A plant integrator fits out sprayed-concrete crews for tunnels, shafts and slopes. It wants a tracked shotcrete spraying manipulator to couple to each client's own concrete pump, compressor and accelerator dosing. The crew now holds the nozzle by hand under fresh, unsupported rock. The machine must carry it instead, steered from a distance by sight.

A driver rides it into the heading without a trailing cable. Spraying lasts whole shifts in poor air, on wet, uneven ground, under falling rebound. The nozzle must face roof, floor and both walls, and its jet must keep circling by itself so that the layer builds evenly. The arm must not reach out unless the machine stands firm and level. A burst hose or a stop button must leave it where it is.

The maker is a steel fabricator. Its laser ends at 25 mm plate, its press brake folds 1,250 mm at most, and there is little money for moulds.

| Item | Target or limit |
|---|---|
| Volume | 25 a year |
| Works cost | at most €90,000 |
| Mass with oil and fuel | at most 2,500 kg |
| Travelling size | 6.0 m long, 1.5 m wide, 2.7 m high |
| Nozzle height above ground | at least 6.5 m |
| Nozzle reach to either side of centre line | at least 4.8 m |
| Load at the head | 60 kg of filled hose, 0.5 kN jet force |
| Jet circle, 1.5 m from nozzle | at least 0.3 m across |
| Ground when spraying | 3° slope any way, machine levelled within 2° |
| Travel | 2 km/h; climbs 20% |
| Spraying power | 11 kW from 400 V, 32 A, five-pole IEC 60309 |
| Switchgear | IP54 |
| Concrete | 10 bar, DN65 grooved end 76.1 mm, ISO 6182-12 |
| Air; accelerator | 7 bar, 1¼ inch; ¾ inch |

**Design reasoning**

**What hangs on the arm**

I allow 300 kg for the arm, centred 2.2 m from its pivot, and 90 kg for the head at 4.95 m. With 60 kg of hose at 5.07 m, the level arm weighs on its pivot with 13.8 kN·m. The jet, spraying upward, adds 0.5 kN × 5.07 m = 2.5. So the lift must hold about 16 kN·m.

**Why it cannot spray from its tracks**

The tracks reach 595 mm from the centre line. With the arm out sideways, about 12.7 kN·m tips the machine over that edge and only 1,860 kg × 0.595 m = 10.9 kN·m holds it. Feet 1.28 m out raise the holding moment to 23 kN·m and cut the tipping moment to about 9.

Wider tracks would break the 1.5 m limit, so there are four outriggers. The front pair swings 47° on vertical pins and folds forward. The rear pair slides sideways by 660 mm. Each rear beam is 1,140 mm long, so drawn in they overlap by 960 mm and must lie one above the other. Legs are moved by hand and locked with ball pins, which saves four cylinders and their valves.

A front hinge is sized for the whole machine on one jack: 22 kN × 1,070 / 221 mm = 107 kN on each lug. A 50 mm pin in bushes 40 mm long gives 53 MPa on the bronze. At that load, lugs of 20 mm would put 107 MPa on it.

**A straight arm of four tubes**

A two-link folding arm is the alternative. Drawn in to 2.36 m, links of 2.38 m put the elbow 2.1 m off the line to the head, into the rock. A telescope stays straight. Three extensions of 800 mm reach 5.5 m sideways; two would reach 4.7 m and miss the target.

The tubes run from 160 × 120 down to 100 × 60 mm, all 6 mm S355, with 4 mm between them for acetal pads milled to the gap as measured. The smallest tube carries about 4.0 kN·m where it leaves the next: over 41 cm³, with the rounded corners taken off, that is 98 MPa.

The first extension loads its pads with some 76 kN in all. At a friction of 0.2 it needs 15 kN to draw in. A 40/25 cylinder pulls 14.5 kN at 190 bar, so this one is 50/30 and pulls 24. The outer two are 40/25.

**Lifting, turning and aiming**

One 80/45 cylinder pushes 95 kN. Level, on a 317 mm lever, it gives 30 kN·m against 16. At +70° the lever shrinks to 115 mm and gives 11 kN·m against about 7. Its stroke of 360 mm ends the lowering at -11°, where it still gives 30. At -15° the boom or its hoses could meet a front jack, 1.8 m out from the pivot; at -11° they pass about 120 mm higher. The nozzle reaches less far downhill for that.

For slewing, a sideways jet needs 2.5 kN·m and a 2° tilt 0.5. The worm slewing drive is rated 3.5, locks itself and brings its own ball race. Slewed on to 120°, the arm would lean on the rear rollers, which stand behind the rear jacks and hang clear where the ground falls to the rear. So the slew stop holds it to 90° either way, which gives up spraying behind the carrier.

The head needs a full turn of roll and 180° of tilt. A cylinder with a linkage cannot roll it fully, so both joints are bought helical actuators with their own bearings. Tilt needs about 460 N·m and has 750; roll needs about 310 and has 900.

**A jet that circles by itself**

The nozzle holder hangs in a gimbal. A 32 cm³ orbital motor turns a crank with 16 mm throw, 200 mm below, at 90 rpm. That makes a cone of 4.6°, or a circle 0.34 m across at 1.5 m. The crank force is 40 N·m / 16 mm = 2.5 kN, so a double-row bearing in its own housing keeps it off the motor shaft.

**Two sources of power**

A diesel alone would fill the heading with exhaust all shift; mains alone would trail a cable on the move. So a 15 kW diesel drives tracks and jacks, and an 11 kW motor drives the arm. Its 28 cm³ pump could ask for 12.9 kW at 190 bar, so it is power-limited.

Each wheel motor gives 750 N·m on a 149 mm radius, 10 kN in all. A 20% climb needs 4.3 kN, plus about 2.2 kN of rolling resistance.

Leg, jack, tilt and stow switches feed a relay that bars the telescope until the machine stands level on bearing feet. Holding valves sit on the cylinders, so a burst hose does not drop the arm.

**Made by cutting, folding and welding**

At 25 a year and €90,000, plate is laser-cut, tube is sawn, and frames are welded, mostly from S355. The bought drives bring most of the precise bearings. Slew seat and column foot are faced after welding, and hinge bores are bored in line. The 40 mm lugs exceed the laser, so they are flame-cut and milled.

Folded covers of 2 mm DC01 keep rebound off the telescope. The front one is 1,350 mm long, so its last 100 mm is a welded band. The hinge pins, the crank's eccentric and its housing are turned. Only two pieces get form tools: the vacuum-formed PC-ABS hood and the moulded TPU nozzle.

**Hoses on an arm that shortens**

The hydraulic bundle hangs below the arm in five swivelling hangers, which turn so that it coils as the arm draws in. The slewing motor's hose and the electric leads pass through the slewing ring. The concrete hose hangs on a chain from the second extension and enters the head through a guard spring.

**Building and servicing**

Chassis and tracks come first, then engine bay and console, subframe with slewing drive, legs, column, power pack, boom, head and covers. The tank lid lifts out with pump and hose. A deck hatch reaches the slewing motor, and two belly plates give access from below to the wheel motors' hoses and the slewing drive.

**Check against the brief**

- Volume: met; no process needs a larger batch.
- Cost: not costed; that must be done before release. Hand-moved legs, bought drives, steering by sight without encoders and only two form tools serve it.
- Mass: estimated at 2,250 kg; to be weighed.
- Travelling size: met, at 5.3 m with the arm level and drawn in and the nozzle forward, 1.36 m over the rear feet and 2.40 m over the roll bar.
- Height: met, 7.35 m with the nozzle upright.
- Side reach: met, 5.5 m.
- Head load: the drives' ratings above cover it; the structure is to be proved by a load test.
- Jet circle: met, 0.34 m.
- Roof, floor and both walls: met, by a full turn of roll and 180° of tilt.
- Slope: levelling is met. The feet reach 140 mm below the tracks. The worst diagonal, from a track's rear end to the far front foot, is 2.96 m and needs 155 mm at 3°, which leaves 0.3° of tilt. Stability is to be tested with the arm against its slew stop at 90° and the rear rollers hanging clear, as they do where the ground falls to the rear.
- Travel: 2.5 km/h, met. The climb is met in pull; grip is to be tested.
- Power and inlet: met, 11 kW and 22 A.
- IP54: to be tested.
- Steering from a distance: the model has a radio receiver and a socket for a backup cable; range to be tested.
- Whole shifts: not shown; the oil's heat must be worked out against the cooler's 1.6 kW.
- Concrete and air: the concrete's grooved end is met, DN65 and 76.1 mm. The air fitting is 1¼ inch, but its hose is drawn 30 mm outside, less than its bore of 32; the hose and the guard ring's 40 mm hole must be resized. Pressures are to be tested.
- Accelerator: its inlet is part of the bought air fitting; the model gives no size, so ¾ inch must be specified on it. Its pressure is to be tested.
- Interlock, stop buttons and a burst hose: to be tested.

One limit goes in the manual. The carrier must be levelled with its tracks just touching, so that the rear rollers can back up the rear jacks. In the first 15° of tilt the guard spring, and in the last 15° the nozzle, can brush the last hangers at some roll angles; that stays open, and the hangers must be moved clear before release. Two more needs are missed. The model that follows meets neither, and both hold up its release. The machine has no lifting points rated for its whole mass, and can't be lowered into a shaft until it has them. Their places have to be worked out, so that the slings clear boom, switch box and roll bar and the centre of mass lies between them. The deck has no eye bolts, because a crane crew would hook into them, and two of M16 carry 1.4 t against 2.25. The lashing eyes must still be marked as not for lifting; the model shows no such mark. The roll bar has no roll-over rating and needs its own load test, sideways, downward and lengthwise. With a driver belted in beneath it, bar, hinges and posts must be made strong enough to earn that rating, which may add mass.

design.py (build123d, millimetres) builds the pieces and their assembly, and ends with product, the parts list, where each made piece names the folder of its shop programs. Its other words: bodies: what moves as one, the first standing still; joins: how the copies of a body hold; joints: a tree, each at 0 in the pose drawn; stops: copies that meet at the end of a range; loops: pins that close a linkage; couples: gears, screws, belts and cables; springs: their two ends; cables: drawn only; order: each copy with the way it comes from, and how far; show: about six seconds of the product at work; yearly: how many are made in a year; spec: the ratings, loads, sizes and flows of such a product; drives: what moves each axis; tools: tool points with their payload. Part 1 of 7:

FILE: design.py
"""Tracked shotcrete spraying manipulator: crawler carrier, four outriggers, slewing column, telescopic boom, nozzle head."""
import math
from contextlib import contextmanager

from build123d import *


# Threads: pitch and clearance hole
PITCH = {4: 0.7, 5: 0.8, 6: 1, 8: 1.25, 10: 1.5, 12: 1.75, 16: 2, 20: 2.5}
CLEAR = {4: 4.5, 5: 5.5, 6: 6.6, 8: 9, 10: 11, 12: 13.5, 16: 17.5, 20: 22}
SIDES = (-1, 1)  # right, left
SEAT_PLAY = 0.3  # of a tube or boss in a cut hole
WASHER_T, LUG_STACK, HOSE_HOLE, CABLE_HOLE, LEAD_HOLE = 2, 2, 66, 50, 16  # pad washer, earth lug with lock washer, holes for grommets
RAM_PIN_HEAD, LEG_PIN_HEAD, BOOM_PIN_HEAD, PIN_HEAD_T = (63, 50, 1), (88, 70, 4), (78, 65, 1), 8  # head, screw circle, screws

# Tracks (x, z); rubber track 230 x 72 x 54, whose cords are 3888 long
TRACK_Y, TRACK_W, TRACK_PITCH, TRACK_LINKS, CARCASS, LUG = 480, 230, 72, 54, 28, 21
SPROCKET, SPROCKET_R, TEETH, SPROCKET_T, HUB_BOLTS, HUB_PILOT = (-1280, 335), 135, 13, 20, 115, 60
IDLER, TOP_ROLLER, ROLLER_R, ROLLER_W, ROLLER_Z = (213, 345), (-685, 372), 80, 130, 130
END_ROLLERS, LEG_TOPS, BOGIES, BOGIE_Z, BOGIE_HALF = (-1145, -55), (-1105, -120), (-822, -378), 280, 128
RAIL_X, RAIL_Z, RAIL_Y, RAIL_T, SIDE_T = (-1165, -70), (245, 330), 80, 10, 8
AXLE, BUSH_FLANGE, BOGIE_PIN, BOGIE_BUSH = 2 * RAIL_Y + RAIL_T, 2.5, 20, 25
BOGIE_AXLE, ROLLER_SHIM, ROCKER_R = AXLE + 6, 1, 36
BOGIE_ROCK, BOGIE_STOP, ROCKER_TUBE = 5, (55, 40, 16, 12), (35, 5)  # degrees each way; stop: place along the rocker's edge, length, width, thickness
CROSS_X, CROSS_Z, CROSS_TUBE = (-1010, -220), 275, (80, 60, 5)
GUIDE_X, GUIDE, SLIDER_X, SLIDER, END_T = (-490, -25), (150, 80, 4), (-150, 30), (140, 70, 4), 10
SPRING_D, SPRING_WIRE, SPRING_COILS, SPRING_L, SPRING_PRELOAD, SPRING_Y = 66, 13, 13, 260, 33, 35  # two to a track: 10 kN fitted, 19 kN at full recoil
RECOIL, SPRING_BAR, SPRING_SEAT_T, TENSION_L = 30, 35, 15, 120
MOTOR_BODY, MOTOR_BOLTS, MOTOR_FLANGE, MOTOR_RING = 130, 60, 18, (160, 12)

# Chassis and rear body
CHASSIS_Y, CHASSIS_T, CHASSIS_TOP, BELLY, NOSE = 335, 8, 555, 205, 330
BODY_Y, BODY_T, BODY_FRONT, TAIL, DECK_Z, STEP_Z, STEP_REAR, GUARD_T = 574, 6, -950, -2005, 540, 595, -1220, 4
GUARD_LINE = [(TAIL, STEP_Z), (TAIL, 476), (-1690, 272), (-1590, 272)]
BEARER, FRAME_BOLTS = (-900, 310, 52, 20), [(x, s * 305) for x in (-850, -670, -580, -250, -160, 185, 270) for s in SIDES]
BELLY_T, BELLY_HATCHES, BELLY_WAY, BELLY_LAP, BELLY_BAR_T = 4, (-1245, 5), (290, 400), 30, 8  # under the wheel motors and the slewing drive
HOOD_REAR, HOOD_FRONT, HOOD_Y, HOOD_TOP, HOOD_T, HOOD_R, HOOD_DRAFT, HOOD_SLOPE = -1965, -1230, 485, 1005, 3, 45, 0.05, 0.33
HOOD_TRIM = (2, 14)  # wall, height
LOUVRE_W, LOUVRE_STEP, LOUVRE_DISC, LOUVRE_CUT = 14, 36, 125, 10  # the slots run out in the arc of a disc cutter
SIDE_LOUVRES, REAR_LOUVRES = (-1695, 660, 300, 8), (0, 620, 490, 8)  # middle, lowest, length, count
POST, POST_TUBE, POST_TOP, BAR_TUBE, BAR_LEAN, BAR_H, BAR_R = (-1935, 520), (80, 60, 5), 1450, (80, 50, 5), 12, 920, 220
BAR_FOOT, BAR_BOLTS, BAR_FOLD, BAR_PIN, BAR_STOP = (-1941, 1470), (30, 110), 70, 16, 16  # along the bar: lock pin, pivot
HINGE_T, HINGE_Z, QUADRANT, HANDLE, HANDLE_D = 8, (1350, 1620), (80, 1525, 100), (310, 610, 95, 40), 16  # handle: from, to, stand-off, bend radius
HOOPS, HOOP_Y, HOOP_TUBE, HOOP_R, SEAT_BOLT_Y, SEAT_BOSS = (-1820, -1560), 430, (60, 30, 3), 90, 275, 22  # the seat's frame anchors the lap belt
HOOP_FOOT, HOOP_PAD_T, HOOP_BOLT = (70, 10), 12, 52  # foot: width, thickness
SEAT_X, SEAT_Y, SEAT_H = (-1975, -1525), 255, 495
ENGINE, MOUNTS, MOUNT_H, MOUNT_BAR = (-1690, 0, 620), [(x, s * 140) for x in (-175, 175) for s in SIDES], 30, 15
MOUNT_D, MOUNT_PLATE, MOUNT_NUT, MOUNT_STUD, ENGINE_FOOT_T = 40, 2, (14, 8), 23, 13  # bonded buffer 40 x 30, M8
RADIATOR_Y, RADIATOR_FEET, BATTERY_X, BATTERY, STRAP_Y = -310, [(-1800, -360), (-1630, -360)], -1390, (175, 242, 190), 145  # EN 50342 case L2
BATTERY_PLAY, BATTERY_STOP_W, OIL_PORTS, DECK_WAYS = 0.5, 8, (60, 140), (-1470, -1370, 175, 325)
EXHAUST, EXHAUST_D, EXHAUST_WALL, EXHAUST_R, TAIL_PIPE = (-145, 195, 225), 35, 1.5, 70, (105, 495)  # the silencer's outlet; pipe: reach, drop
CONNECTOR_LUG, CONNECTOR_HOLES = 9, [(s * 12, 29) for s in SIDES]
POLES, STRAP_PAD, BAR_SLEEVE = [(-55, s * 85) for s in SIDES], 5, (22, 2.5)
CONSOLE_X, CONSOLE_Y, CONSOLE_TOP, PANEL_Y, PANEL_TOP, PANEL_SLOPE, SHEET = (-1095, -955), 520, 1045, 230, 1330, 35, 3
CONSOLE_BOLTS = [(-1025, y) for y in (-490, 100, 420, 490)]
KNEE_PANEL, KNEE_Z, KNEE_T, KNEE_LAP, MID_RAIL = (490, 420), 820, 2, 36, (1170, 20, 2)  # two panels side by side; mid rail: height, tube
RAIL_D, RAIL_WALL, RAIL_R, HANDRAIL_X, HANDRAIL_Z, HANDRAIL_Y = 25, 2.5, 50, -1035, 1295, (-335, 470)
HOSE_WAY, FUEL_TANK, FUEL_CAP_Y, LEVER_BOLTS = ((-1025, 170), (-1025, 280), 76), (120, 540, 330), -420, [(-1005, -120), (-1005, 120)]

# Subframe and outriggers
BASE_T, WEB_Y, WEB_T, FLANGE_Y, FLANGE_Z, FLANGE_T, FRAME_REAR = 10, 270, 8, 360, 700, 8, -948
BASE_Z = CHASSIS_TOP + BASE_T
RIBS, FRONT_WEB, FRONT_Y, FRAME_FRONT, TOP_Z, TOP_T, TOP_REAR = (-625, -205, 240), 365, 400, 470, 850, 15, 290
HINGE, SPREAD, LEG_PIN, LEG_BUSH, LOCK_R, LOCK_D, LUG_T, TAIL_W = (400, 510), 47, 50, 56, 62, 20, 40, 50  # sizes of pin and bush
LUG_Z, STOP_R, STOP_D = (BASE_Z + 4, TOP_Z - TOP_T - 5 - LUG_T), 85, 30
ARM_ROOT_T, TAIL_FILLET, LEG_FLANGE, LEG_BUSH_TIGHT, LONG_LOCK_GRIP, LONG_LOCK_PULL = 15, 10, 72, 0.06, 70, 110
ARM_ROOT, ARM_END, ARM_Z, ARM_TUBE, FLARE, FLARE_H, PAD_T = 122, 1020, 705, (120, 80, 5), 240, 120, 12
SLEEVE_X, SLEEVE_Z, SLEEVE, SLEEVE_Y, BEAM, BEAM_Y = -905, (755, 880), (110, 70, 4), (200, 500, 550), (100, 60, 10), (180, 1320)
REAR_JACK_Y, BEAM_LOCK_Y, PAD_W, SLEEVE_DOUBLER = 1270, 440, 120, (80, SLEEVE_Z[1] - SLEEVE_Z[0] - SLEEVE[0])
SLEEVE_POST = (45, 80, 8)  # ahead of the beams' axis, width, thickness
BEAM_TRAVEL = REAR_JACK_Y - PAD_W / 2 - SLEEVE_Y[2]
JACK_D, JACK_BORE, JACK_ROD, JACK_Z, JACK_OFF, JACK_RANGE, FOOT_D, FOOT_H = 64, 50, 40, (555, 1300), 38, (-140, 520), 140, 30  # the feet reach 140 below the tracks
JACK_BOLTS, BRACE_Z = [(s * 46, z) for z in (620, 790) for s in SIDES], 640
ARM_CLAMPS, ARM_CLAMP, CLAMP_BOLT_Z = (450, 660, 870), (30, 34, 64), 25  # hose clamps: places; length, height, width
LEG_SWITCH, LEG_SWITCH_R, BEAM_SWITCH = (12, 11, 14), 92, (165, 20)  # thread, reach, body; the rear ones: from the middle, and off their beam's axis
FRONT_LEG_SWITCH = (LEG_SWITCH[0], 13, 12)  # set 1 under the lug, which rises when its jack bears
SENSOR_BOX, SENSOR_BOLTS = (-255, 630), [(s * 66, 0) for s in SIDES]  # on the right web
SENSOR_PORTS = [(x, s * 13) for x in (-44, -22, 0, 22) for s in SIDES] + [(44, 0)]
COVER_REAR, COVER_Y, COVER_HOLE, TONGUE_Y, COVER_BOLTS = -420, 320, 155, 185, [(x, s * 342) for x in (-345, -270) for s in SIDES]
DECK_WAY, HATCH, HATCH_LAP = (-330, 235), (-380, -60, -255, 150), 28  # the hatch lies over the slew motor

# Oil tank, cabinet and switch box
TANK_X, TANK_L, TANK_W, TANK_FLOOR, TANK_TOP, LID_T, CABINET_TOP = -635, 410, 610, 6, 1215, 15, 1760
RIM, LID_GASKET, OUTLET_STUB = (30, 10), 2, 25  # the lid lifts out with pump and hose; rim: width, thickness
TANK_BOLTS = [(x, s * 328) for x in (-185, 185) for s in SIDES]
PACK_Y, PACK_FLANGE, PACK_BOLTS, PACK_SPIGOT, BELL_T = -80, 300, 265, 230, 15  # IEC 132 B5 flange
PUMP_SHAFT, MOTOR_SHAFT, ROTOR_D, ROTOR_Z = (25, 8, 3), (38, 10, 3), 125, (90, 290)  # shafts: diameter, key width, key stand-out
FILTER, FILLER, OUTLET, LEVEL, SUCTION = (-110, 200), (130, 230), (20, 230), (130, 120), (0, 150)
GAUGE_X, GAUGE_Z, GAUGE_T, CABINET_BOLTS_Y = -10, (1020, 1147), 16, (-200, 260)  # level gauge of 127 centres, on M12 hollow bolts
SUCTION_BOSS, GAUGE_PAD_T, COOLER, COOLER_AT, COOLER_PORTS = (45, 20), 12, (330, 250, 45), (-TANK_L / 2, PACK_Y, 1685), (45, 105)
BOX_X, BOX_Z, BOX, BOX_T, DOOR_LIP, BOX_POSTS = -55, 1535, (320, 400, 195), 1.5, 20, (135, 175)
DIN_Z, DIN_BOLT, DIN_L = (125, 5, -120), 118, 250  # EN 60715 rail, 35 x 7.5
BUTTON_HOLE, STOP_AT, SWITCH_AT, LOCK_AT, PILOT_AT = 22.3, (58, -120), (-46, -30), (-115, 0), (52, -40)
BUTTONS_AT = [(-50, 117), (-50, 85), (-48, -120)]  # green, white, red
DOOR_HINGE, HINGE_Y, HINGE_W, HINGE_PIN, DOOR_SWING = (174, 190), 150, 12, 6, 120  # its axis (x, z)
LOCK_HOLE, LOCK_CAM, LOCK_GRIP, LOCK_SQUARE, LOCK_CAM_T = (19.2, 16.2), 35, 16.2, 7, 2  # cam lock 19 x 16, of two flats
INLET_AT, SOCKET_AT = (100, 120), (135, 1270)
BOX_WAY, GLAND_AT, EARTH_AT, DOOR_EARTH, DOOR_SEAL = (118, 58), (-128, 100), (100, 50), (100, 110), (10, 5)
ENTRIES = [(9, 9, 14), (-8, 11, 10), (6, -15, 6), (15, -6, 8), (-15, -2, 8), (-6, -14, 8)]  # the cables in the box's back: place and diameter

# Slewing drive, column, lift cylinder
SLEW_X, SLEW_H, SLEW_RANGE, SLEW_OUTER, SLEW_INNER, SLEW_REAR = 150, 110, 88, 330, 260, -80  # with the overrun, the slew stop is met at 90 degrees
SLEW_PLATE, SLEW_SKIM, SLEW_FACE = 25, 2, 396  # seat and column foot are faced after welding
FOOT_T, FOOT_LAND, FOOT_WAY, FOOT_HOLE, COLUMN_WEB_X = SLEW_PLATE - SLEW_SKIM, 209.5, (35, 72), 40, 28  # the land left by facing centres the foot in the ring
SLEW_Z = BASE_Z + SLEW_PLATE - SLEW_SKIM
FOOT_Z, FOOT_BOLTS = SLEW_Z + SLEW_H + FOOT_T, [s * a for a in (30, 60, 90, 120, 150) for s in SIDES]
FOOT_R, SLEW_LUG, SLEW_OVERRUN, SLEW_STOP_T = 152, (187, 50), 2, 20  # stop lug: reach and width
PIVOT_Z, LEAN, COLUMN_TUBE, COLUMN_TOP, BOSS_D, BOSS_L, BOOM_PIN, BOOM_BUSH, BUSH_L = 1880, 5.5, (120, 100, 8), -95, 80, 118, 50, 55, 40
LIFT, LIFT_RANGE, RAM_FOOT, RAM_EYE, RAM_PIN, EYE_W, RAM_LUG_T = 36, (-10, 70), (240, 775), (320, 30), 35, 40, 15  # the closed cylinder keeps the boom above the front jacks
RAM_D, RAM_BORE, RAM_ROD, RAM_BARREL, RAM_CLOSED, RAM_STROKE, EYE_D, EYE_BUSH = 90, 80, 45, 630, 1075, 360, 70, 39
GUARD_X, GUARD_Y, GUARD_Z, GUARD_BARS = (-215, 240), (100, 420), (-790, -345), (-760, -395)
VALVE_BOLTS, SHELTER_Y, SHELTER_Z, CURTAIN_BOLTS = [(x, z) for x in (-170, -100) for z in (-700, -420)], -190, (-735, -436), (-190, -55, 80, 215)
RECEIVER_BOLTS, ROOF_WAYS, ROOF_WAY_Y = [(-110, -680), (-110, -500)], (-140, 75, 165), 150

# Boom: x along it from the pivot, z square to it
TUBE_Z, TUBE_WALL, TUBE_GAP, STAGE, STROKE, COLLAR_T, CHEEK_T = 150, 6, 4, 980, 800, 20, 12
TUBES = [(160, 120, 1210), (140, 100, 1370), (120, 80, 1450), (100, 60, 1550)]  # height, width, length
FRONTS = [1180, 1180 + STAGE, 1180 + 2 * STAGE, 4180]
PAD_PLAY, PAD_FLANGE, PAD_TONGUE, PAD_BOLT, PAD_EDGE = 0.3, (20, 38), 70, 20, 13  # each pad is milled to the gap as measured
PAD_WIDTHS = [w - 4 * TUBE_WALL for h, w, length in TUBES[1:]]  # as wide as the tubes' flats
MOUTH_PADS = dict(zip(PAD_WIDTHS, ("Wide mouth pad", "Middle mouth pad", "Narrow mouth pad")))
TAIL_PAD, TAIL_PAD_X, PEG_D, PEG_X, PEG_GRIP, DOUBLER_L = (100, 16), 55, 12, 26, 0.04, 400
ROD_LUG_W, TIP_GUSSET = 28, (185, 365, 8)  # gusset: length, top, thickness
TELE_AT, TELE_PIPE_SIDE, TELE_HEAD, TELE_PISTON = [(-71, 285), (71, 285), (0, 335)], (1, -1, 1), 40, 50  # the three cylinders' axes (y, z)
FIRST_CYLINDER, CYLINDER = (60, 50, 30, 44), (50, 40, 25, 38)  # barrel, bore, rod, screws from the axis
TELE_SIZES, TELE_PIPE, TELE_VALVE, TELE_ROOM = (FIRST_CYLINDER, CYLINDER, CYLINDER), (10, 6), (60, 25, 40), 10  # pipe: size, stand-off; room: round a passing barrel
BASE_END_T, STOW_SWITCH, TARGET_T, BOOM_EYE = 6, (18, 12, 45), 4, (1020, 40, 12)  # switch: thread, reach, body; eye: place, hole, thickness
COVER_T, COVER_STEP, COVER_HALF, COVER_LOW, COVER_TOP, COVER_ROOF, COVER_L, HIP = 2, 10.5, 114, 133, 440, 48, 1250, 95
COVER_X, COVER_END, COVER_BOLT_Z = (10, 915, 915 + STAGE, 915 + 2 * STAGE), 4225, (190, 215)
GLIDE, GLIDE_Z, STRIP, STRIP_SHIFT = (50, 40, 40), 185, (125, 200, 20), 16  # middle, span of the screws, width; strips are staggered to pass the screws behind
PLUG_WELDS = [(90, 155), (400, 155)]
ROOT_X, HANGER, HANGER_EAR, HANGER_D, BUNDLE_D = 45, (140, 10), (156, 98, 128), 62, 45  # ear: reach, underside, top
COLLAR_X = [front + COLLAR_T * side / 2 for front, side in zip(FRONTS, (-1, -1, -1, 1))]  # the middles of collars and tip plate
HANGER_X, HANGER_DROP, HANGER_STUD, SLEEVE_L = [240, *COLLAR_X], HANGER_EAR[1] - HANGER[1], 15, 110
TIP_COVER = (4165, 4445, 105, 310, 440, 40)  # from, to, half width, lower edge, top, half roof
LAMP_Z, LAMP_AT, SPOT_AT = 230, (45, 240), (-85, 330)

# Head: x from the tilt axis toward the nozzle, z along the nozzle
ROLL_Z, ROLL_END, TILT_X, ROLL_BOLTS, YOKE_BOLTS, YOKE_T, YOKE_Y, YOKE_H, TILT_BOLTS = 300, 4610, 4760, 110, 80, 15, 100, 130, 90
SHIM_T, ROLL_D, YOKE_CLAMP = 2, 145, (4650, -150, 260)  # shims are picked to the gap as welded
TILT_FOOT, FOOT_PATTERN, HEAD_Y, HEAD_T, PLATE_T = 70, (64, 70), 75 + SHIM_T, 8, 10
WOBBLE_X, GIMBAL_Z, CRANK_Z, THROW, WOBBLE_BOLTS, NOZZLE_X = 150, 280, 80, 16, 45, 160
CRANK_RINGS, SUPPORT_RINGS, BEARING_GRIP, HUB_GRIP = (12, 37, 17), (30, 62, 23.8), 0.02, 0.014  # bearings 2301 and 3206: bore, outside, width; seats N7 and m5
CRANK_SEAT, SUPPORT_SEAT, HOLDER_FOOT_T = CRANK_RINGS[1] - BEARING_GRIP, SUPPORT_RINGS[1] - BEARING_GRIP, 12
HOUSING, HOUSING_RECESS, HOUSING_BOLTS = (92, 31), (58, 7), 77  # diameter and height; the recess clears the motor's screws
GROOVED_END, COUPLING_BOLT, COUPLING_LUG = (76.1, 72.3, 15.9, 7.9), 60, 15  # ISO 6182-12, DN65: outside, groove, gasket seat, groove width
TRUNNION_BUSH, GIMBAL_BUSH, GIMBAL_T, CRANK_SPACER = (10, 12, 9, 18), (12, 14, 17, 20), 25, (16, 1.5, 6)  # ISO 3547 flanged bushes: bore, outside, length, flange
THRUST_T, GIMBAL_GAP = 1, 1.5  # a bush's flange, and the gap beside the block that it lies in
CONE, HOLDER_L = math.degrees(math.atan2(THROW, GIMBAL_Z - CRANK_Z)), math.hypot(THROW, GIMBAL_Z - CRANK_Z)
LINE_BORE, PIPE_D, PIPE_Z, BRIDGE_Z, GIMBAL_HALF = 65, 84, (-262, 10), -50, 24.5  # concrete line DN65
INJECTOR_D, INJECTOR_BORE, INJECTOR_L, INJECTOR_BOLTS, PORT_Z, PORT_ANGLE = 130, 104, 130, 117, 60, -30
PORT_THREAD, PORT_FACE, PORT_SEAL = (26.44, 1.814), (38, 62), (27.05, 34.93, 2.5)  # G3/4 of ISO 1179-1; spot face: size, place; bonded seal
NOZZLE_L, NOZZLE_FLANGE, NOZZLE_D, NOZZLE_WALL, CLAMP_D, CLAMP_H = 475, (104, 8), (92, 66), 8, 165, 40  # polyurethane, 55 Shore D
NOZZLE_BORE, NOZZLE_MOUTH = (d - 2 * NOZZLE_WALL for d in NOZZLE_D)
NOZZLE_SPIGOT = (NOZZLE_BORE - 1, 15)  # it backs the nozzle's flange from inside
HOSE_D, SADDLE_Z, SADDLE_EYE, CHAIN_HOLE, CHAIN_EAR = 80, 2060, 75, (-40, 62), 48
THROAT, THROAT_Z, THROAT_BOLTS, COIL = (150, 150, 6), (-300, -135), [(265, -265), (265, -170)], (64, 10, 57, 9)  # coil: radius, wire, pitch, turns
LINER_D, LINER_BORE = 137.6, [(132, -135), (112, -225), (112, -250), (120, -265)]  # a trumpet: diameter and height
COIL_Z, AIR_LOOP = THROAT_Z[0] + 28 - COIL[2] * COIL[3], (104, FOOT_HOLE)  # the coil's lower end; the air hose's loop there: place, hole


# ---------------------------------------------------------------- sketch and feature helpers

def outline(*corners):
    """A face through corners (u, v); a third number rounds that corner."""
    with BuildSketch() as face:
        Polygon(*[c[:2] for c in corners], align=None)
        for u, v, radius in (c for c in corners if len(c) > 2):
            fillet(face.vertices().sort_by_distance((u, v, 0))[0], radius)
    return face.sketch


def mirrored(*half):
    """An outline that is symmetric about v = 0, from the corners on one side."""
    return outline(*half, *[(c[0], -c[1], *c[2:]) for c in half[::-1]])


def upright(*half):
    """An outline that is symmetric about u = 0, from the corners on one side."""
    return outline(*half, *[(-c[0], *c[1:]) for c in half[::-1]])


def folded(points, t, r):
    """The section of a folded sheet: one face runs through the points, the thickness lies to their left."""
    line = [Vector(*p) for p in points]
    ways = [(b - a).normalized() for a, b in zip(line, line[1:])]
    left = [Vector(-w.Y, w.X) for w in ways]
    near, far = [points[0]], [tuple(line[0] + left[0] * t)[:2]]
    for i in range(1, len(line) - 1):
        inward = ways[i - 1].cross(ways[i]).Z > 0
        corner = line[i] + (left[i - 1] + left[i]) * (t / (1 + left[i - 1].dot(left[i])))
        near.append((*points[i], r + t * inward))
        far.append((corner.X, corner.Y, r + t * (not inward)))
    return outline(*near, points[-1], tuple(line[-1] + left[-1] * t)[:2], *far[::-1])


def holes(d, spots):
    with Locations(*spots):
        Circle(d / 2, mode=Mode.SUBTRACT)


def panel(u0, u1, v0, v1, r=0, mode=Mode.ADD):
    """A rectangle by its sides, in the open sketch."""
    with Locations(((u0 + u1) / 2, (v0 + v1) / 2)):
        RectangleRounded(u1 - u0, v1 - v0, r, mode=mode) if r else Rectangle(u1 - u0, v1 - v0, mode=mode)


def link(a, b, width, mode=Mode.ADD):
    """A bar with round ends about the points a and b, in the open sketch."""
    SlotCenterPoint(((a[0] + b[0]) / 2, (a[1] + b[1]) / 2), b, width, mode=mode)


def hollow(w, h, wall):
    """The section of a cold-formed rectangular tube, in the open sketch."""
    RectangleRounded(w, h, 2 * wall)
    RectangleRounded(w - 2 * wall, h - 2 * wall, wall, mode=Mode.SUBTRACT)


def block(x0, x1, y0, y1, z0, z1, r=0, mode=Mode.ADD):
    """A box by its faces, with edges of radius r, in the open part."""
    box = Solid.make_box(x1 - x0, y1 - y0, z1 - z0, Plane((x0, y0, z0)))
    add(box.fillet(r, box.edges()) if r else box, mode=mode)


def rod(d, a, b, mode=Mode.ADD):
    """A cylinder from a to b, in the open part."""
    add(Solid.make_cylinder(d / 2, math.dist(a, b), Plane(a, z_dir=Vector(b) - Vector(a))), mode=mode)


def bore(d, mouth, way, depth):
    rod(d, mouth, tuple(Vector(mouth) + Vector(way).normalized() * depth), Mode.SUBTRACT)


def blind_thread(d, mouth, way, depth):
    """A tapped hole, with the tap drill running on by two pitches."""
    bore(d, mouth, way, depth)
    bore(round(d - PITCH[d], 1), mouth, way, depth + 2 * PITCH[d])


def round_tube(d, inside, low, high):
    """A length of round tube on the z axis, in the open part."""
    rod(d, (0, 0, low), (0, 0, high))
    bore(inside, (0, 0, low), (0, 0, 1), high - low)


def polar(r, angle, centre=(0, 0)):
    return centre[0] + r * math.cos(math.radians(angle)), centre[1] + r * math.sin(math.radians(angle))


def circle_of(d, count, start=0, centre=(0, 0)):
    return [polar(d / 2, start + 360 * k / count, centre) for k in range(count)]


def grid(w, h, centre=(0, 0)):
    return [(centre[0] + a * w / 2, centre[1] + b * h / 2) for a in SIDES for b in SIDES]


def on_side(x, z, angle):
    """The point (x, z) of a link that is raised by the angle."""
    return polar(math.hypot(x, z), angle + math.degrees(math.atan2(z, x)))


# ---------------------------------------------------------------- standard parts

def make_screw(name):
    """ISO 4017, 4762, 7380, 4026 or DIN 6921 by its name, such as 'ISO4017 M12x30'."""
    family, size = name.split(" M")
    d, length = map(int, size.split("x"))
    key = {4: 3, 5: 4, 6: 5, 8: 6, 10: 8, 12: 10, 16: 14, 20: 17}[d]
    with BuildPart() as screw:
        Cylinder(d / 2, length, align=(Align.CENTER, Align.CENTER, Align.MAX))
        if family in ("ISO4017", "DIN6921"):
            across, high = {6: (10, 4), 8: (13, 5.3), 10: (16, 6.4), 12: (18, 7.5), 16: (24, 10), 20: (30, 12.5)}[d]
            if family == "DIN6921":
                across, high = 16, 11.5
                rod(26.6, (0, 0, 0), (0, 0, 3))  # the flange of M12
            with BuildSketch():
                RegularPolygon(across / 2, 6, major_radius=False)
            extrude(amount=high)
            return screw.part
        if family == "ISO4762":
            across, high = {4: 7, 5: 8.5, 6: 10, 8: 13, 10: 16, 12: 18, 16: 24}[d], d
            rod(across, (0, 0, 0), (0, 0, high))
        elif family == "ISO7380":
            across, high, key = {5: (9.5, 2.75, 3), 6: (10.5, 3.3, 4), 8: (14, 4.4, 5)}[d]
            Cone(across / 2, across / 3.6, high, align=(Align.CENTER, Align.CENTER, Align.MIN))
        else:
            high, key = 0, d / 2
        with BuildSketch(Plane.XY.offset(high)):
            RegularPolygon(key / 2, 6, major_radius=False)
        extrude(amount=-0.4 * d, mode=Mode.SUBTRACT)
    return screw.part


def make_nut(d):
    """ISO 4032."""
    across, high = {5: (8, 4.7), 6: (10, 5.2), 16: (24, 14.8), 20: (30, 18)}[d]
    with BuildPart() as nut:
        with BuildSketch():
            RegularPolygon(across / 2, 6, major_radius=False)
            holes(d, [(0, 0)])
        extrude(amount=high)
    return nut.part


CLINCH_HOLE, NIPPLE_THREAD = 8.7, 5.5


def make_clinch_nut():
    """M6; its shank sinks into the sheet below z = 0."""
    with BuildPart() as nut:
        rod(11, (0, 0, 0), (0, 0, 4))
        rod(CLINCH_HOLE, (0, 0, -0.9), (0, 0, 0))
        bore(6, (0, 0, 4), (0, 0, -1), 5)
    return nut.part


def make_grease_nipple():
    """DIN 71412 A, M6."""
    with BuildPart() as nipple:
        with BuildSketch(Plane.XZ):
            Polygon((0, -NIPPLE_THREAD), (3, -NIPPLE_THREAD), (3, 3), (2.2, 5), (3.25, 7.5), (3.25, 8.5), (2, 10.5), (0, 10.5), align=None)
        revolve(axis=Axis.Z)
        with BuildSketch():
            RegularPolygon(3.5, 6, major_radius=False)
        extrude(amount=3)
    return nipple.part


def make_pad_washer():
    """ISO 7093, size 8."""
    with BuildPart() as washer:
        rod(24, (0, 0, 0), (0, 0, WASHER_T))
        bore(8.4, (0, 0, 0), (0, 0, 1), WASHER_T)
    return washer.part


def make_grommet(hole):
    """A rubber edge bush, tight in its hole; the flange is above z = 0."""
    with BuildPart() as grommet:
        with BuildSketch(Plane.XZ):
            add(outline((hole / 2 - 4, -7, 1), (hole / 2 + 0.2, -7, 1), (hole / 2 + 0.2, 0), (hole / 2 + 5, 0), (hole / 2 + 5, 3, 2), (hole / 2 - 4, 3, 2)))
        revolve(axis=Axis.Z)
    return grommet.part


def make_earth_lug():
    with BuildPart() as lug:
        with BuildSketch():
            link((0, 0), (0, 10), 12)
            holes(6.4, [(0, 0)])
        extrude(amount=LUG_STACK)
        rod(6, (0, 12, 3), (0, 24, 3))  # crimped barrel
    return lug.part


CIRCLIPS = {35: (33, 1.5, 1.6), 50: (47, 2, 2.15)}  # DIN 471: groove, ring, groove width
CIRCLIP_LUGS, PLIER_HOLE, PLIER_LUG = {35: (5.6, 3.9, 5), 50: (6.9, 5.1, 6.3)}, 2.5, 5  # lug, back, gap


def make_circlip(d):
    (groove, t, _), (lug, back, gap) = CIRCLIPS[d], CIRCLIP_LUGS[d]
    inner, across = groove / 2, gap / 2 + PLIER_LUG / 2
    with BuildPart() as ring:
        with BuildSketch() as flat:
            with Locations((0, 0.2 * back)):
                Circle(inner + 0.8 * back)  # off centre: the ring thins towards its lugs
            with Locations((-across, -0.6 * inner), (across, -0.6 * inner)):
                Rectangle(PLIER_LUG, inner + lug, align=(Align.CENTER, Align.MAX))
            Circle(inner + lug, mode=Mode.INTERSECT)
            Circle(inner, mode=Mode.SUBTRACT)
            Rectangle(gap, inner + 2 * lug, align=(Align.CENTER, Align.MAX), mode=Mode.SUBTRACT)
            fillet(flat.vertices(), 0.15 * back)
            down = math.sqrt((inner + lug - PLIER_HOLE) ** 2 - across ** 2)
            holes(PLIER_HOLE, [(-across, -down), (across, -down)])
        extrude(amount=t)
    return ring.part


def make_shoulder_screw(d, length, thread):
    """ISO 7379; the shoulder stands on z = 0."""
    with BuildPart() as screw:
        rod(thread, (0, 0, -1.6 * thread), (0, 0, 0))
        rod(d - 0.04, (0, 0, 0), (0, 0, length))
        rod(d + 6, (0, 0, length), (0, 0, length + thread - 1))
        with BuildSketch(Plane.XY.offset(length + thread - 1)):
            RegularPolygon(d / 4, 6, major_radius=False)
        extrude(amount=-4, mode=Mode.SUBTRACT)
    return screw.part


def keepers(head, centre=(0, 0)):
    """The screws that keep a pin from turning."""
    _, circle, count = head
    return circle_of(circle, count, 45 * (count > 1), centre)


def headed_pin(d, head, grip):
    """Its circlip leaves 0.5 of end play on the grip; the head is above z = 0."""
    (groove, _, width), rim = CIRCLIPS[d], head[0] / 2
    r, z = d / 2 - 0.04, -grip - 0.5
    with BuildPart() as pin:
        with BuildSketch(Plane.XZ):
            Polygon((0, PIN_HEAD_T), (rim - 1, PIN_HEAD_T), (rim, PIN_HEAD_T - 1), (rim, 0), (r, 0), (r, z), (groove / 2, z), (groove / 2, z - width),
                    (r, z - width), (r, z - width - 5), (r - 1, z - width - 7), (0, z - width - 7), align=None)
        revolve(axis=Axis.Z)
        for x, y in keepers(head):
            bore(CLEAR[6], (x, y, 0), (0, 0, 1), PIN_HEAD_T)
    return pin.part


def bush_profile(d, outside, length, flange_d, flange, tight=0.04):
    """Half section of a flanged bush, tight in its seat; the flange is above z = 0."""
    r = (outside + tight) / 2
    return [(d / 2, flange - 0.5), (d / 2 + 0.5, flange), (flange_d / 2, flange), (flange_d / 2, 0), (r, 0), (r, 1 - length), (r - 0.4, -length), (d / 2 + 0.5, -length), (d / 2, 0.5 - length)]


# ---------------------------------------------------------------- chassis

INNER_Y = CHASSIS_Y - CHASSIS_T / 2
EXHAUST_WAY = (ENGINE[0] + EXHAUST[0], EXHAUST[1] + TAIL_PIPE[0])
BELLY_LINE = [(-1580, 282), (-1440, BELLY), (200, BELLY), (NOSE, 330), (NOSE, CHASSIS_TOP)]
BELLY_BOLTS = [(s * (BELLY_WAY[0] + BELLY_LAP) / 2, k * BELLY_WAY[1] / 2) for s in SIDES for k in (-1, 0, 1)]


def make_chassis_floor():
    with BuildPart() as floor:
        with BuildSketch(Plane.XZ):
            add(folded(BELLY_LINE, BELLY_T, 8))
        extrude(amount=INNER_Y, both=True)
        with BuildSketch(Plane.XY.offset(BELLY)):
            with Locations(*[(x, 0) for x in BELLY_HATCHES]):
                RectangleRounded(*BELLY_WAY, 30)
                with Locations(*BELLY_BOLTS):
                    Circle(CLEAR[8] / 2)
            with Locations((-880, 0), (-500, 0)):
                Circle(20)  # drains
        extrude(amount=BELLY_T, mode=Mode.SUBTRACT)
    return floor.part


def make_belly_bar():
    with BuildPart() as bar:
        with BuildSketch():
            Rectangle(BELLY_LAP - 5, BELLY_WAY[1] + BELLY_LAP)
            holes(8, [(0, y) for x, y in BELLY_BOLTS[:3]])
        extrude(amount=BELLY_BAR_T)
    return bar.part


def make_belly_plate():
    with BuildPart() as plate:
        with BuildSketch():
            RectangleRounded(*(side + 2 * BELLY_LAP for side in BELLY_WAY), 15)
            holes(CLEAR[8], BELLY_BOLTS)
        extrude(amount=-BELLY_T)
    return plate.part


def make_chassis_side():
    with BuildPart() as side:
        with BuildSketch(Plane.XZ):
            deck = DECK_Z - BODY_T
            add(outline(*BELLY_LINE, (BODY_FRONT, CHASSIS_TOP), (BODY_FRONT, deck), (TAIL + GUARD_T, deck), (TAIL + GUARD_T, 482), (-1685, 282)))
            w, h, wall = POST_TUBE
            panel(POST[0] - w / 2, POST[0] + w / 2, deck - h, deck + h, 2 * wall, Mode.SUBTRACT)  # the post bearer lies in it
            holes(MOTOR_BODY + 1, [SPROCKET])
            holes(CLEAR[12], grid(2 * MOTOR_BOLTS, 2 * MOTOR_BOLTS, SPROCKET))
            w, h, wall = CROSS_TUBE
            with Locations(*[(x, CROSS_Z) for x in CROSS_X]):
                RectangleRounded(w + SEAT_PLAY, h + SEAT_PLAY, 2 * wall, mode=Mode.SUBTRACT)
            panel(-1760, -1480, 370, 490, 40, Mode.SUBTRACT)  # air for the engine
        extrude(amount=CHASSIS_T / 2, both=True)
    return side.part


def make_cross_tube():
    with BuildPart() as tube:
        with BuildSketch(Plane.XZ):
            hollow(*CROSS_TUBE)
        extrude(amount=TRACK_Y - AXLE / 2, both=True)
    return tube.part


def make_frame_bearer():
    x0, x1, w, t = BEARER
    with BuildPart() as bar:
        with BuildSketch():
            panel(x0, x1, -w / 2, w / 2)
            holes(16, [(x, 0) for x, y in FRAME_BOLTS if y > 0])
        extrude(amount=-t)
    return bar.part


HOOP_BOLTS = [x + s * HOOP_BOLT for x in HOOPS for s in SIDES]


def make_rear_deck():
    (w, h, wall), (rear, front, inner, outer) = POST_TUBE, DECK_WAYS
    with BuildPart() as deck:
        with BuildSketch():
            panel(TAIL + GUARD_T, BODY_FRONT, -BODY_Y, BODY_Y)
            panel(ENGINE[0] - 152, ENGINE[0] + 152, -260, 290, 10, Mode.SUBTRACT)  # sump and hoses
            holes(6, RADIATOR_FEET + [(BATTERY_X, s * STRAP_Y) for s in SIDES])
            holes(CLEAR[12], [(x, s * HOOP_Y) for x in HOOP_BOLTS for s in SIDES])
            holes(CLEAR[10], [(ENGINE[0] + x, y) for x, y in MOUNTS])
            link(*HOSE_WAY, Mode.SUBTRACT)  # hose ways
            for s in SIDES:
                panel(rear, front, *sorted((s * inner, s * outer)), 30, Mode.SUBTRACT)
                with Locations((POST[0], s * POST[1])):
                    RectangleRounded(w + SEAT_PLAY, h + SEAT_PLAY, 2 * wall, mode=Mode.SUBTRACT)
            holes(EXHAUST_D + 20, [EXHAUST_WAY])
        extrude(amount=-BODY_T)
    return deck.part


def make_skirt():
    with BuildPart() as skirt:
        with BuildSketch(Plane.XZ):
            add(outline((BODY_FRONT, STEP_Z), (-1300, STEP_Z, 200), (-1530, DECK_Z, 100), (-1865, DECK_Z, 30), (-1890, STEP_Z, 20), *GUARD_LINE[:3],
                        (-1585, 272), (-1500, 530, 200), (BODY_FRONT, 530)))
        extrude(amount=BODY_T / 2, both=True)
    return skirt.part


def make_rear_guard():
    (x0, z0), (x1, z1) = GUARD_LINE[1:3]
    x, y = EXHAUST_WAY
    with BuildPart() as guard:
        with BuildSketch(Plane.XZ):
            add(folded(GUARD_LINE, GUARD_T, 6))
        extrude(amount=BODY_Y, both=True)
        bore(EXHAUST_D + 20, (x - 1, y, z0 + (x - 1 - x0) * (z1 - z0) / (x1 - x0) - 0.01), (z0 - z1, 0, x1 - x0), 2 * GUARD_T)  # tail pipe
    return guard.part


def make_footplate():
    with BuildPart() as plate:
        with BuildSketch():
            add(mirrored((BODY_FRONT, BODY_Y), (-1275, BODY_Y), (-1275, 420), (STEP_REAR, 350)))
            holes(6, CONSOLE_BOLTS)
            link(*HOSE_WAY, Mode.SUBTRACT)
        extrude(amount=-BODY_T)
    return plate.part


def make_footplate_riser():
    with BuildPart() as riser:
        with BuildSketch(Plane.YZ):
            panel(-BODY_Y, BODY_Y, DECK_Z, STEP_Z - BODY_T)
        extrude(amount=-BODY_T)
    return riser.part


def make_tread():
    with BuildPart() as tread:
        with BuildSketch():
            RectangleRounded(110, 35, 8)
        extrude(amount=2)
    return tread.part


def make_lashing_eye():
    with BuildPart() as eye:
        with BuildSketch(Plane.XZ):
            add(outline((0, -60), (55, -60, 26), (55, 60, 26), (0, 60)))
            link((28, -30), (28, 30), 28, Mode.SUBTRACT)
        extrude(amount=5, both=True)
    return eye.part


# ---------------------------------------------------------------- track frames

def make_track_rail():
    with BuildPart() as rail:
        with BuildSketch(Plane.XZ):
            panel(*RAIL_X, *RAIL_Z, 10)
            holes(BOGIE_BUSH, [(x, BOGIE_Z) for x in BOGIES])
        extrude(amount=RAIL_T / 2, both=True)
    return rail.part


def make_rail_spacer():
    with BuildPart() as spacer:
        with BuildSketch(Plane.XZ):
            hollow(*CROSS_TUBE)
        extrude(amount=RAIL_Y - RAIL_T / 2, both=True)
    return spacer.part


def roller_leg(end):
    x, top = END_ROLLERS[end], LEG_TOPS[end]
    with BuildPart() as leg:
        with BuildSketch(Plane.XZ):
            add(outline((top - 45, 320, 8), (top - 45, 250, 40), (x - 42, ROLLER_Z - 42, 30), (x + 42, ROLLER_Z - 42, 30), (top + 45 + 25 * end, 250, 40), (top + 45, 320, 8)))
            holes(CLEAR[12], [(x, ROLLER_Z)])
        extrude(amount=SIDE_T / 2, both=True)
    return leg.part


def make_rear_roller_leg():
    return roller_leg(0)


def make_front_roller_leg():
    return roller_leg(1)


def make_top_roller_ear():
    x, z = TOP_ROLLER
    with BuildPart() as ear:
        with BuildSketch(Plane.XZ):
            add(outline((x - 42, z + 45, 36), (x - 42, z - 25, 25), (x + 10, z - 65, 20), (x + 125, z - 65, 6), (x + 125, z + 45, 6)))
            holes(CLEAR[12], [TOP_ROLLER])
        extrude(amount=SIDE_T / 2, both=True)
    return ear.part


ROCKER_HOLES = [(0, 0), (-BOGIE_HALF, ROLLER_Z - BOGIE_Z), (BOGIE_HALF, ROLLER_Z - BOGIE_Z)]


def make_rocker():
    with BuildPart() as rocker:
        with BuildSketch(Plane.XZ):
            Polygon(*ROCKER_HOLES, align=None)
            offset(amount=ROCKER_R)
            holes(CLEAR[12], ROCKER_HOLES)
        extrude(amount=SIDE_T / 2, both=True)
    return rocker.part


def make_bogie_stop():
    """Its face y = 0 meets the rocker's edge."""
    place, length, wide, t = BOGIE_STOP
    with BuildPart() as stop:
        with BuildSketch():
            panel(-length / 2, length / 2, 0, wide, 2)
        extrude(amount=t / 2, both=True)
    return stop.part


def make_rocker_tube():
    """It holds the grease round the rocker pin, between its two bushes."""
    (d, wall), half = ROCKER_TUBE, RAIL_Y - RAIL_T / 2
    with BuildPart() as tube:
        round_tube(d, d - 2 * wall, -half, half)
        bore(6, (d / 2, 0, 0), (-1, 0, 0), wall + 1)
    return tube.part


def make_rocker_pin():
    with BuildPart() as pin:
        Cylinder(BOGIE_PIN / 2 - 0.03, BOGIE_AXLE)
        chamfer(pin.edges().filter_by(GeomType.CIRCLE), 0.5)
        for s in SIDES:
            blind_thread(12, (0, 0, s * BOGIE_AXLE / 2), (0, 0, -s), 22)
    return pin.part


def make_rocker_bush():
    with BuildPart() as bush:
        with BuildSketch(Plane.XZ):
            Polygon(*bush_profile(BOGIE_PIN, BOGIE_BUSH, RAIL_T, 35, BUSH_FLANGE), align=None)
        revolve(axis=Axis.Z)
    return bush.part


def make_roller_wheel():
    """Double-flanged roller on sealed ball bearings; its waist clears the track's guide horns."""
    w = ROLLER_W / 2
    with BuildPart() as wheel:
        with BuildSketch(Plane.XZ):
            add(mirrored((15.05, w), (32, w), (36, w - 16), (ROLLER_R - 14, w - 16), (ROLLER_R - 10, w), (ROLLER_R, w, 3), (ROLLER_R, 38, 3), (40, 34)))
        revolve(axis=Axis.Z)
    return wheel.part


def make_roller_shaft(length):
    with BuildPart() as shaft:
        Cylinder(15, length)
        for s in SIDES:
            rod(44, (0, 0, s * (ROLLER_W / 2 + 0.2)), (0, 0, s * length / 2))
            bore(12, (0, 0, s * length / 2), (0, 0, -s), 25)
        chamfer(shaft.edges().filter_by(lambda e: e.length > 100 and abs(e.center().Z) > length / 2 - 1), 1)
    return shaft.part


def make_roller_shim():
    """It takes up the play of a roller's shaft in its welded fork"""
    with BuildPart() as shim:
        with BuildSketch():
            Circle(22)
            link((0, 0), (35, 0), 16)  # tab to hold it by
            holes(CLEAR[12], [(0, 0)])
        extrude(amount=ROLLER_SHIM)
    return shim.part


def make_idler_guide():
    with BuildPart() as tube:
        with BuildSketch(Plane.YZ.offset(GUIDE_X[0])):
            hollow(*GUIDE)
        extrude(amount=GUIDE_X[1] - GUIDE_X[0])
    return tube.part


SPRING_PAIR = [(s * SPRING_Y, 0) for s in SIDES]
SPRING_X = SLIDER_X[0] - 2 * END_T - SPRING_L


def make_guide_end():
    with BuildPart() as plate:
        with BuildSketch(Plane.YZ):
            RectangleRounded(GUIDE[0] - 4, GUIDE[1], 8)
            holes(20, [(0, 0)])
            holes(30, SPRING_PAIR)  # the tie bolts' heads sink in here when the track is slackened
        extrude(amount=-2 * END_T)
    return plate.part

def make_spring_seat():
    """The tension screw pushes it, and with it the preloaded springs and the fork."""
    with BuildPart() as seat:
        with BuildSketch(Plane.YZ):
            RectangleRounded(*SLIDER[:2], 8)
            holes(CLEAR[16], SPRING_PAIR)
        extrude(amount=-SPRING_SEAT_T)
    return seat.part


def make_spring_guide():
    """It guides a spring, takes its tie bolt, and ends the recoil on the spring seat."""
    with BuildPart() as bar:
        rod(SPRING_BAR, (0, 0, RECOIL), (0, 0, SPRING_L + 2 * END_T))
        blind_thread(16, (0, 0, RECOIL), (0, 0, 1), 50)
    return bar.part


def make_idler_slider():
    with BuildPart() as tube:
        with BuildSketch(Plane.YZ.offset(SLIDER_X[0])):
            hollow(*SLIDER)
        extrude(amount=SLIDER_X[1] - SLIDER_X[0])
    return tube.part


def make_slider_end():
    with BuildPart() as plate:
        with BuildSketch(Plane.YZ):
            RectangleRounded(SLIDER[0] - 4, SLIDER[1] - 4, 8)
            holes(SPRING_BAR + SEAT_PLAY, SPRING_PAIR)
        extrude(amount=-2 * END_T)
    return plate.part


def make_fork_bridge():
    with BuildPart() as plate:
        with BuildSketch(Plane.YZ):
            Rectangle(AXLE, GUIDE[1])
        extrude(amount=END_T)
    return plate.part


def make_fork_arm():
    with BuildPart() as arm:
        with BuildSketch(Plane.XZ):
            half, nose = GUIDE[1] / 2 + 4, IDLER[0] + 45
            add(outline((SLIDER_X[1], half, 4), (nose, half, 40), (nose, -25, 20), (80, -165, 10), (95, -half, 10), (SLIDER_X[1], -half, 4)))
            holes(CLEAR[12], [(IDLER[0], 0)])
        extrude(amount=SIDE_T / 2, both=True)
    return arm.part


def make_recoil_spring():
    with BuildPart() as spring:
        with BuildSketch():
            Circle(SPRING_D / 2)
            holes(SPRING_D - 2 * SPRING_WIRE, [(0, 0)])
        extrude(amount=SPRING_L)
    return spring.part


def make_wheel_motor():
    """Along z, outward; z = 0 is the outer face of the chassis side."""
    with BuildPart() as motor:
        with BuildSketch():
            RectangleRounded(150, 150, 15)
            holes(CLEAR[12], grid(2 * MOTOR_BOLTS, 2 * MOTOR_BOLTS))
        extrude(amount=MOTOR_FLANGE)
        rod(MOTOR_BODY, (0, 0, 0), (0, 0, -190))
        rod(100, (0, 0, -190), (0, 0, -215))  # ports and brake release
        rod(105, (0, 0, MOTOR_FLANGE), (0, 0, 100))
        bore(45.1, (0, 0, 100), (0, 0, -1), 200)
    return motor.part


def make_motor_ring():
    """Inside the chassis side, it takes the wheel motor's screws."""
    side, t = MOTOR_RING
    with BuildPart() as plate:
        with BuildSketch():
            RectangleRounded(side, side, 15)
            holes(MOTOR_BODY + 2, [(0, 0)])
            holes(12, grid(2 * MOTOR_BOLTS, 2 * MOTOR_BOLTS))
        extrude(amount=t)
    return plate.part


HUB_FACE = TRACK_Y - SPROCKET_T / 2 - CHASSIS_Y - CHASSIS_T / 2


def make_wheel_motor_hub():
    with BuildPart() as hub:
        rod(45, (0, 0, -99.8), (0, 0, HUB_FACE))
        rod(70, (0, 0, 100.2), (0, 0, HUB_FACE))
        with BuildSketch(Plane.XY.offset(HUB_FACE)):
            Circle(75)
            holes(12, circle_of(HUB_BOLTS, 6))
        extrude(amount=-18)
        rod(HUB_PILOT - 0.3, (0, 0, HUB_FACE), (0, 0, HUB_FACE + SPROCKET_T))
        with BuildSketch(Plane.XY.offset(HUB_FACE + SPROCKET_T)):
            RegularPolygon(23, 6, major_radius=False)  # castle nut on the taper
        extrude(amount=25)
    return hub.part


def make_sprocket():
    with BuildPart() as sprocket:
        with BuildSketch():
            Circle(SPROCKET_R)
            with PolarLocations(0, TEETH):
                add(mirrored((SPROCKET_R - 6, 19), (SPROCKET_R + 22, 8, 5)))
            holes(HUB_PILOT, [(0, 0)])
            holes(CLEAR[12], circle_of(HUB_BOLTS, 6))
            holes(36, circle_of(195, 6, 30))
        extrude(amount=SPROCKET_T / 2, both=True)
    return sprocket.part


def track_loop(grow):
    """The wire round sprocket, end rollers and idler, so far outside them."""
    wheels = [(Vector(*SPROCKET), SPROCKET_R), *((Vector(x, ROLLER_Z), ROLLER_R) for x in END_ROLLERS), (Vector(*IDLER), ROLLER_R)]
    normals = [(b - a).normalized().rotate(Axis.Z, -math.degrees(math.acos((r - q) / (b - a).length))) for (a, r), (b, q) in zip(wheels, wheels[1:] + wheels[:1])]
    edges = []
    for i, (centre, r) in enumerate(wheels):
        onto, off, (after, q) = normals[i - 1], normals[i], wheels[(i + 1) % 4]
        edges.append(Edge.make_three_point_arc(*(centre + n.normalized() * (r + grow) for n in (onto, onto + off, off))))
        edges.append(Edge.make_line(centre + off * (r + grow), after + off * (q + grow)))
    return Wire(edges)


def make_track():
    cord = track_loop(CARCASS / 2)
    gap = math.radians(180 - math.degrees(math.atan2(*tuple(cord @ 0 - Vector(*SPROCKET))[1::-1]))) * (SPROCKET_R + CARCASS / 2)

    def links(shift):
        runs = [((gap + (k + shift) * TRACK_PITCH) % cord.length) / cord.length for k in range(TRACK_LINKS)]
        return [Location(cord @ s, math.degrees(math.atan2((cord % s).Y, (cord % s).X))) for s in runs]

    half = CARCASS / 2
    with BuildPart() as track:
        with BuildSketch(Plane.XZ):
            add(Face(track_loop(CARCASS)))
            add(Face(track_loop(0)), mode=Mode.SUBTRACT)
        extrude(amount=TRACK_W / 2, both=True)
        for s in SIDES:
            with BuildSketch(Plane.XZ.offset(s * 16)):
                with Locations(*links(s / 4)):
                    add(upright((22, 4 - half), (13, -half - LUG)))  # tread lugs, staggered
            extrude(amount=s * (TRACK_W / 2 - 16))
            with BuildSketch(Plane.XZ.offset(s * 16)):
                with Locations(*links(0)):
                    add(upright((15, half - 4), (7, half + 26)))  # guide horns on the steel cores
            extrude(amount=s * 14)
        with BuildSketch(Plane.XZ):
            with Locations(*links(0.5)):
                Rectangle(44, CARCASS + 10)  # windows for the sprocket's teeth
        extrude(amount=13, both=True, mode=Mode.SUBTRACT)
    return track.part


# ---------------------------------------------------------------- engine bay, hood, seat, roll bar

def make_engine_bearer():
    with BuildPart() as bar:
        with BuildSketch():
            Rectangle(40, 360)
            holes(8, [(0, y) for x, y in MOUNTS[:2]])
        extrude(amount=MOUNT_BAR)
    return bar.part


def make_engine_mount():
    """The rubber of a bonded buffer: no metal leads from its base to its cap."""
    d, deep = MOUNT_NUT
    with BuildPart() as mount:
        rod(MOUNT_D, (0, 0, MOUNT_PLATE), (0, 0, MOUNT_H - MOUNT_PLATE))
        bore(d, (0, 0, MOUNT_H - MOUNT_PLATE), (0, 0, -1), deep)
    return mount.part


def make_engine_mount_base():
    with BuildPart() as base:
        rod(MOUNT_D, (0, 0, 0), (0, 0, MOUNT_PLATE))
        rod(8, (0, 0, -MOUNT_STUD), (0, 0, 0))
    return base.part


def make_engine_mount_cap():
    d, deep = MOUNT_NUT
    with BuildPart() as cap:
        rod(MOUNT_D, (0, 0, MOUNT_H - MOUNT_PLATE), (0, 0, MOUNT_H))
        rod(d, (0, 0, MOUNT_H - MOUNT_PLATE - deep), (0, 0, MOUNT_H))
        bore(8, (0, 0, MOUNT_H), (0, 0, -1), deep)
    return cap.part


ENGINE_FOOT = DECK_Z + MOUNT_BAR + MOUNT_H - ENGINE[2]


def make_diesel_engine():
    """About its crankshaft, which lies across the carrier."""
    with BuildPart() as engine:
        block(-130, 130, -190, 190, -90, 150, 15)  # crankcase
        block(-100, 100, -160, 140, -180, -70, 20)  # sump
        block(-95, 95, -170, 170, 130, 270, 10)  # head
        block(-60, 60, -160, 160, 255, 325, 20)  # rocker cover
        rod(290, (0, 180, 0), (0, 250, 0))  # flywheel housing
        rod(110, (0, -225, 0), (0, -180, 0))  # pulley
        rod(60, (0, -262, 140), (0, -160, 140))  # water pump
        with BuildSketch(Plane.XZ.offset(240).shift_origin((0, -240, 140))):
            with PolarLocations(80, 6):
                RectangleRounded(130, 55, 20)  # fan
        extrude(amount=18)
        rod(105, (135, -200, 175), (135, -70, 175))  # alternator
        rod(80, (140, 30, 75), (140, 190, 75))  # starter
        x, y, z = EXHAUST
        rod(110, (x, -130, z), (x, y - 25, z))  # silencer in its heat shield
        rod(EXHAUST_D, (x, 0, z), EXHAUST)
        bore(EXHAUST_D - 2 * EXHAUST_WALL, EXHAUST, (0, -1, 0), 25)
        rod(110, (140, -40, 265), (140, 200, 265))  # air cleaner
        for x, y in MOUNTS:
            block(min(x * 1.12, x * 0.6), max(x * 1.12, x * 0.6), y - 22, y + 22, ENGINE_FOOT, ENGINE_FOOT + ENGINE_FOOT_T)
            bore(CLEAR[8], (x, y, ENGINE_FOOT), (0, 0, 1), ENGINE_FOOT_T)
        for s in SIDES:
            bore(12, (s * 73, 250, 0), (0, -1, 0), 25)  # SAE B two-bolt flange
        bore(101.6, (0, 250, 0), (0, -1, 0), 12)
    return engine.part


def make_tail_pipe():
    """From the silencer's outlet down through the deck and the rear guard."""
    reach, drop = TAIL_PIPE
    with BuildPart() as pipe:
        with BuildLine(Plane.YZ):
            FilletPolyline((0, 0), (reach, 0), (reach, -drop), radius=EXHAUST_R)
        with BuildSketch(Plane.XZ):
            Circle(EXHAUST_D / 2)
            holes(EXHAUST_D - 2 * EXHAUST_WALL, [(0, 0)])
        sweep()
    return pipe.part


def make_pipe_connector():
    """A slit sleeve about y, which two screws draw shut on both pipe ends."""
    with BuildPart() as sleeve:
        with BuildSketch(Plane.XZ):
            Circle(EXHAUST_D / 2 + 2.5)
            panel(-CONNECTOR_LUG, CONNECTOR_LUG, 0, EXHAUST_D / 2 + 20, 3)
            holes(EXHAUST_D, [(0, 0)])
            panel(-4, -1, 0, EXHAUST_D, mode=Mode.SUBTRACT)
        extrude(amount=24, both=True)
        for y, z in CONNECTOR_HOLES:
            bore(CLEAR[8], (-CONNECTOR_LUG, y, z), (1, 0, 0), CONNECTOR_LUG - 2)
            bore(8, (CONNECTOR_LUG, y, z), (-1, 0, 0), CONNECTOR_LUG + 2)
    return sleeve.part


def make_travel_pump():
    with BuildPart() as pump:
        with BuildSketch(Plane.XZ):
            SlotCenterToCenter(146, 34)
            Circle(60)
            holes(CLEAR[12], [(s * 73, 0) for s in SIDES])
        extrude(amount=-14)
        rod(101.5, (0, -9, 0), (0, 0, 0))
        for y in (10, 105):
            block(-55, 55, y, y + 100, -60, 75, 10)
            rod(30, (0, y + 50, 70), (0, y + 50, 95))  # swash lever
    return pump.part


def make_radiator():
    with BuildPart() as radiator:
        block(-190, 190, -25, 25, 0, 400)
        block(-200, 200, -30, 30, 360, 415, 10)
        for z in OIL_PORTS:
            rod(26, (185, 0, z), (210, 0, z))  # the oil cooler's ports
        for z in range(40, 360, 30):
            block(-175, 175, -26, -21, z, z + 15, mode=Mode.SUBTRACT)  # core
        for x, y in RADIATOR_FEET:
            block(x - ENGINE[0] - 15, x - ENGINE[0] + 15, -62, 0, 0, 4)
            bore(CLEAR[6], (x - ENGINE[0], y - RADIATOR_Y, 0), (0, 0, 1), 4)
    return radiator.part


def make_battery():
    l, w, h = BATTERY
    with BuildPart() as battery:
        block(-l / 2, l / 2, -w / 2, w / 2, 0, h, 6)
        for x, y in POLES:
            rod(18, (x, y, h), (x, y, h + 18))
    return battery.part


def make_battery_terminal(fused=False):
    with BuildPart() as clamp:
        with BuildSketch():
            link((0, 0), (-22, 0), 28)
            holes(17.96, [(0, 0)])
        extrude(amount=14)
        if fused:
            block(12, 30, -25, 25, 0, 34, 3)  # the fuses, under their cap
    return clamp.part


def make_battery_pad():
    """The strap squeezes it by a fifth."""
    with BuildPart() as pad:
        block(-20, 20, 20 - BATTERY[1] / 2, BATTERY[1] / 2 - 20, 0, STRAP_PAD)
    return pad.part
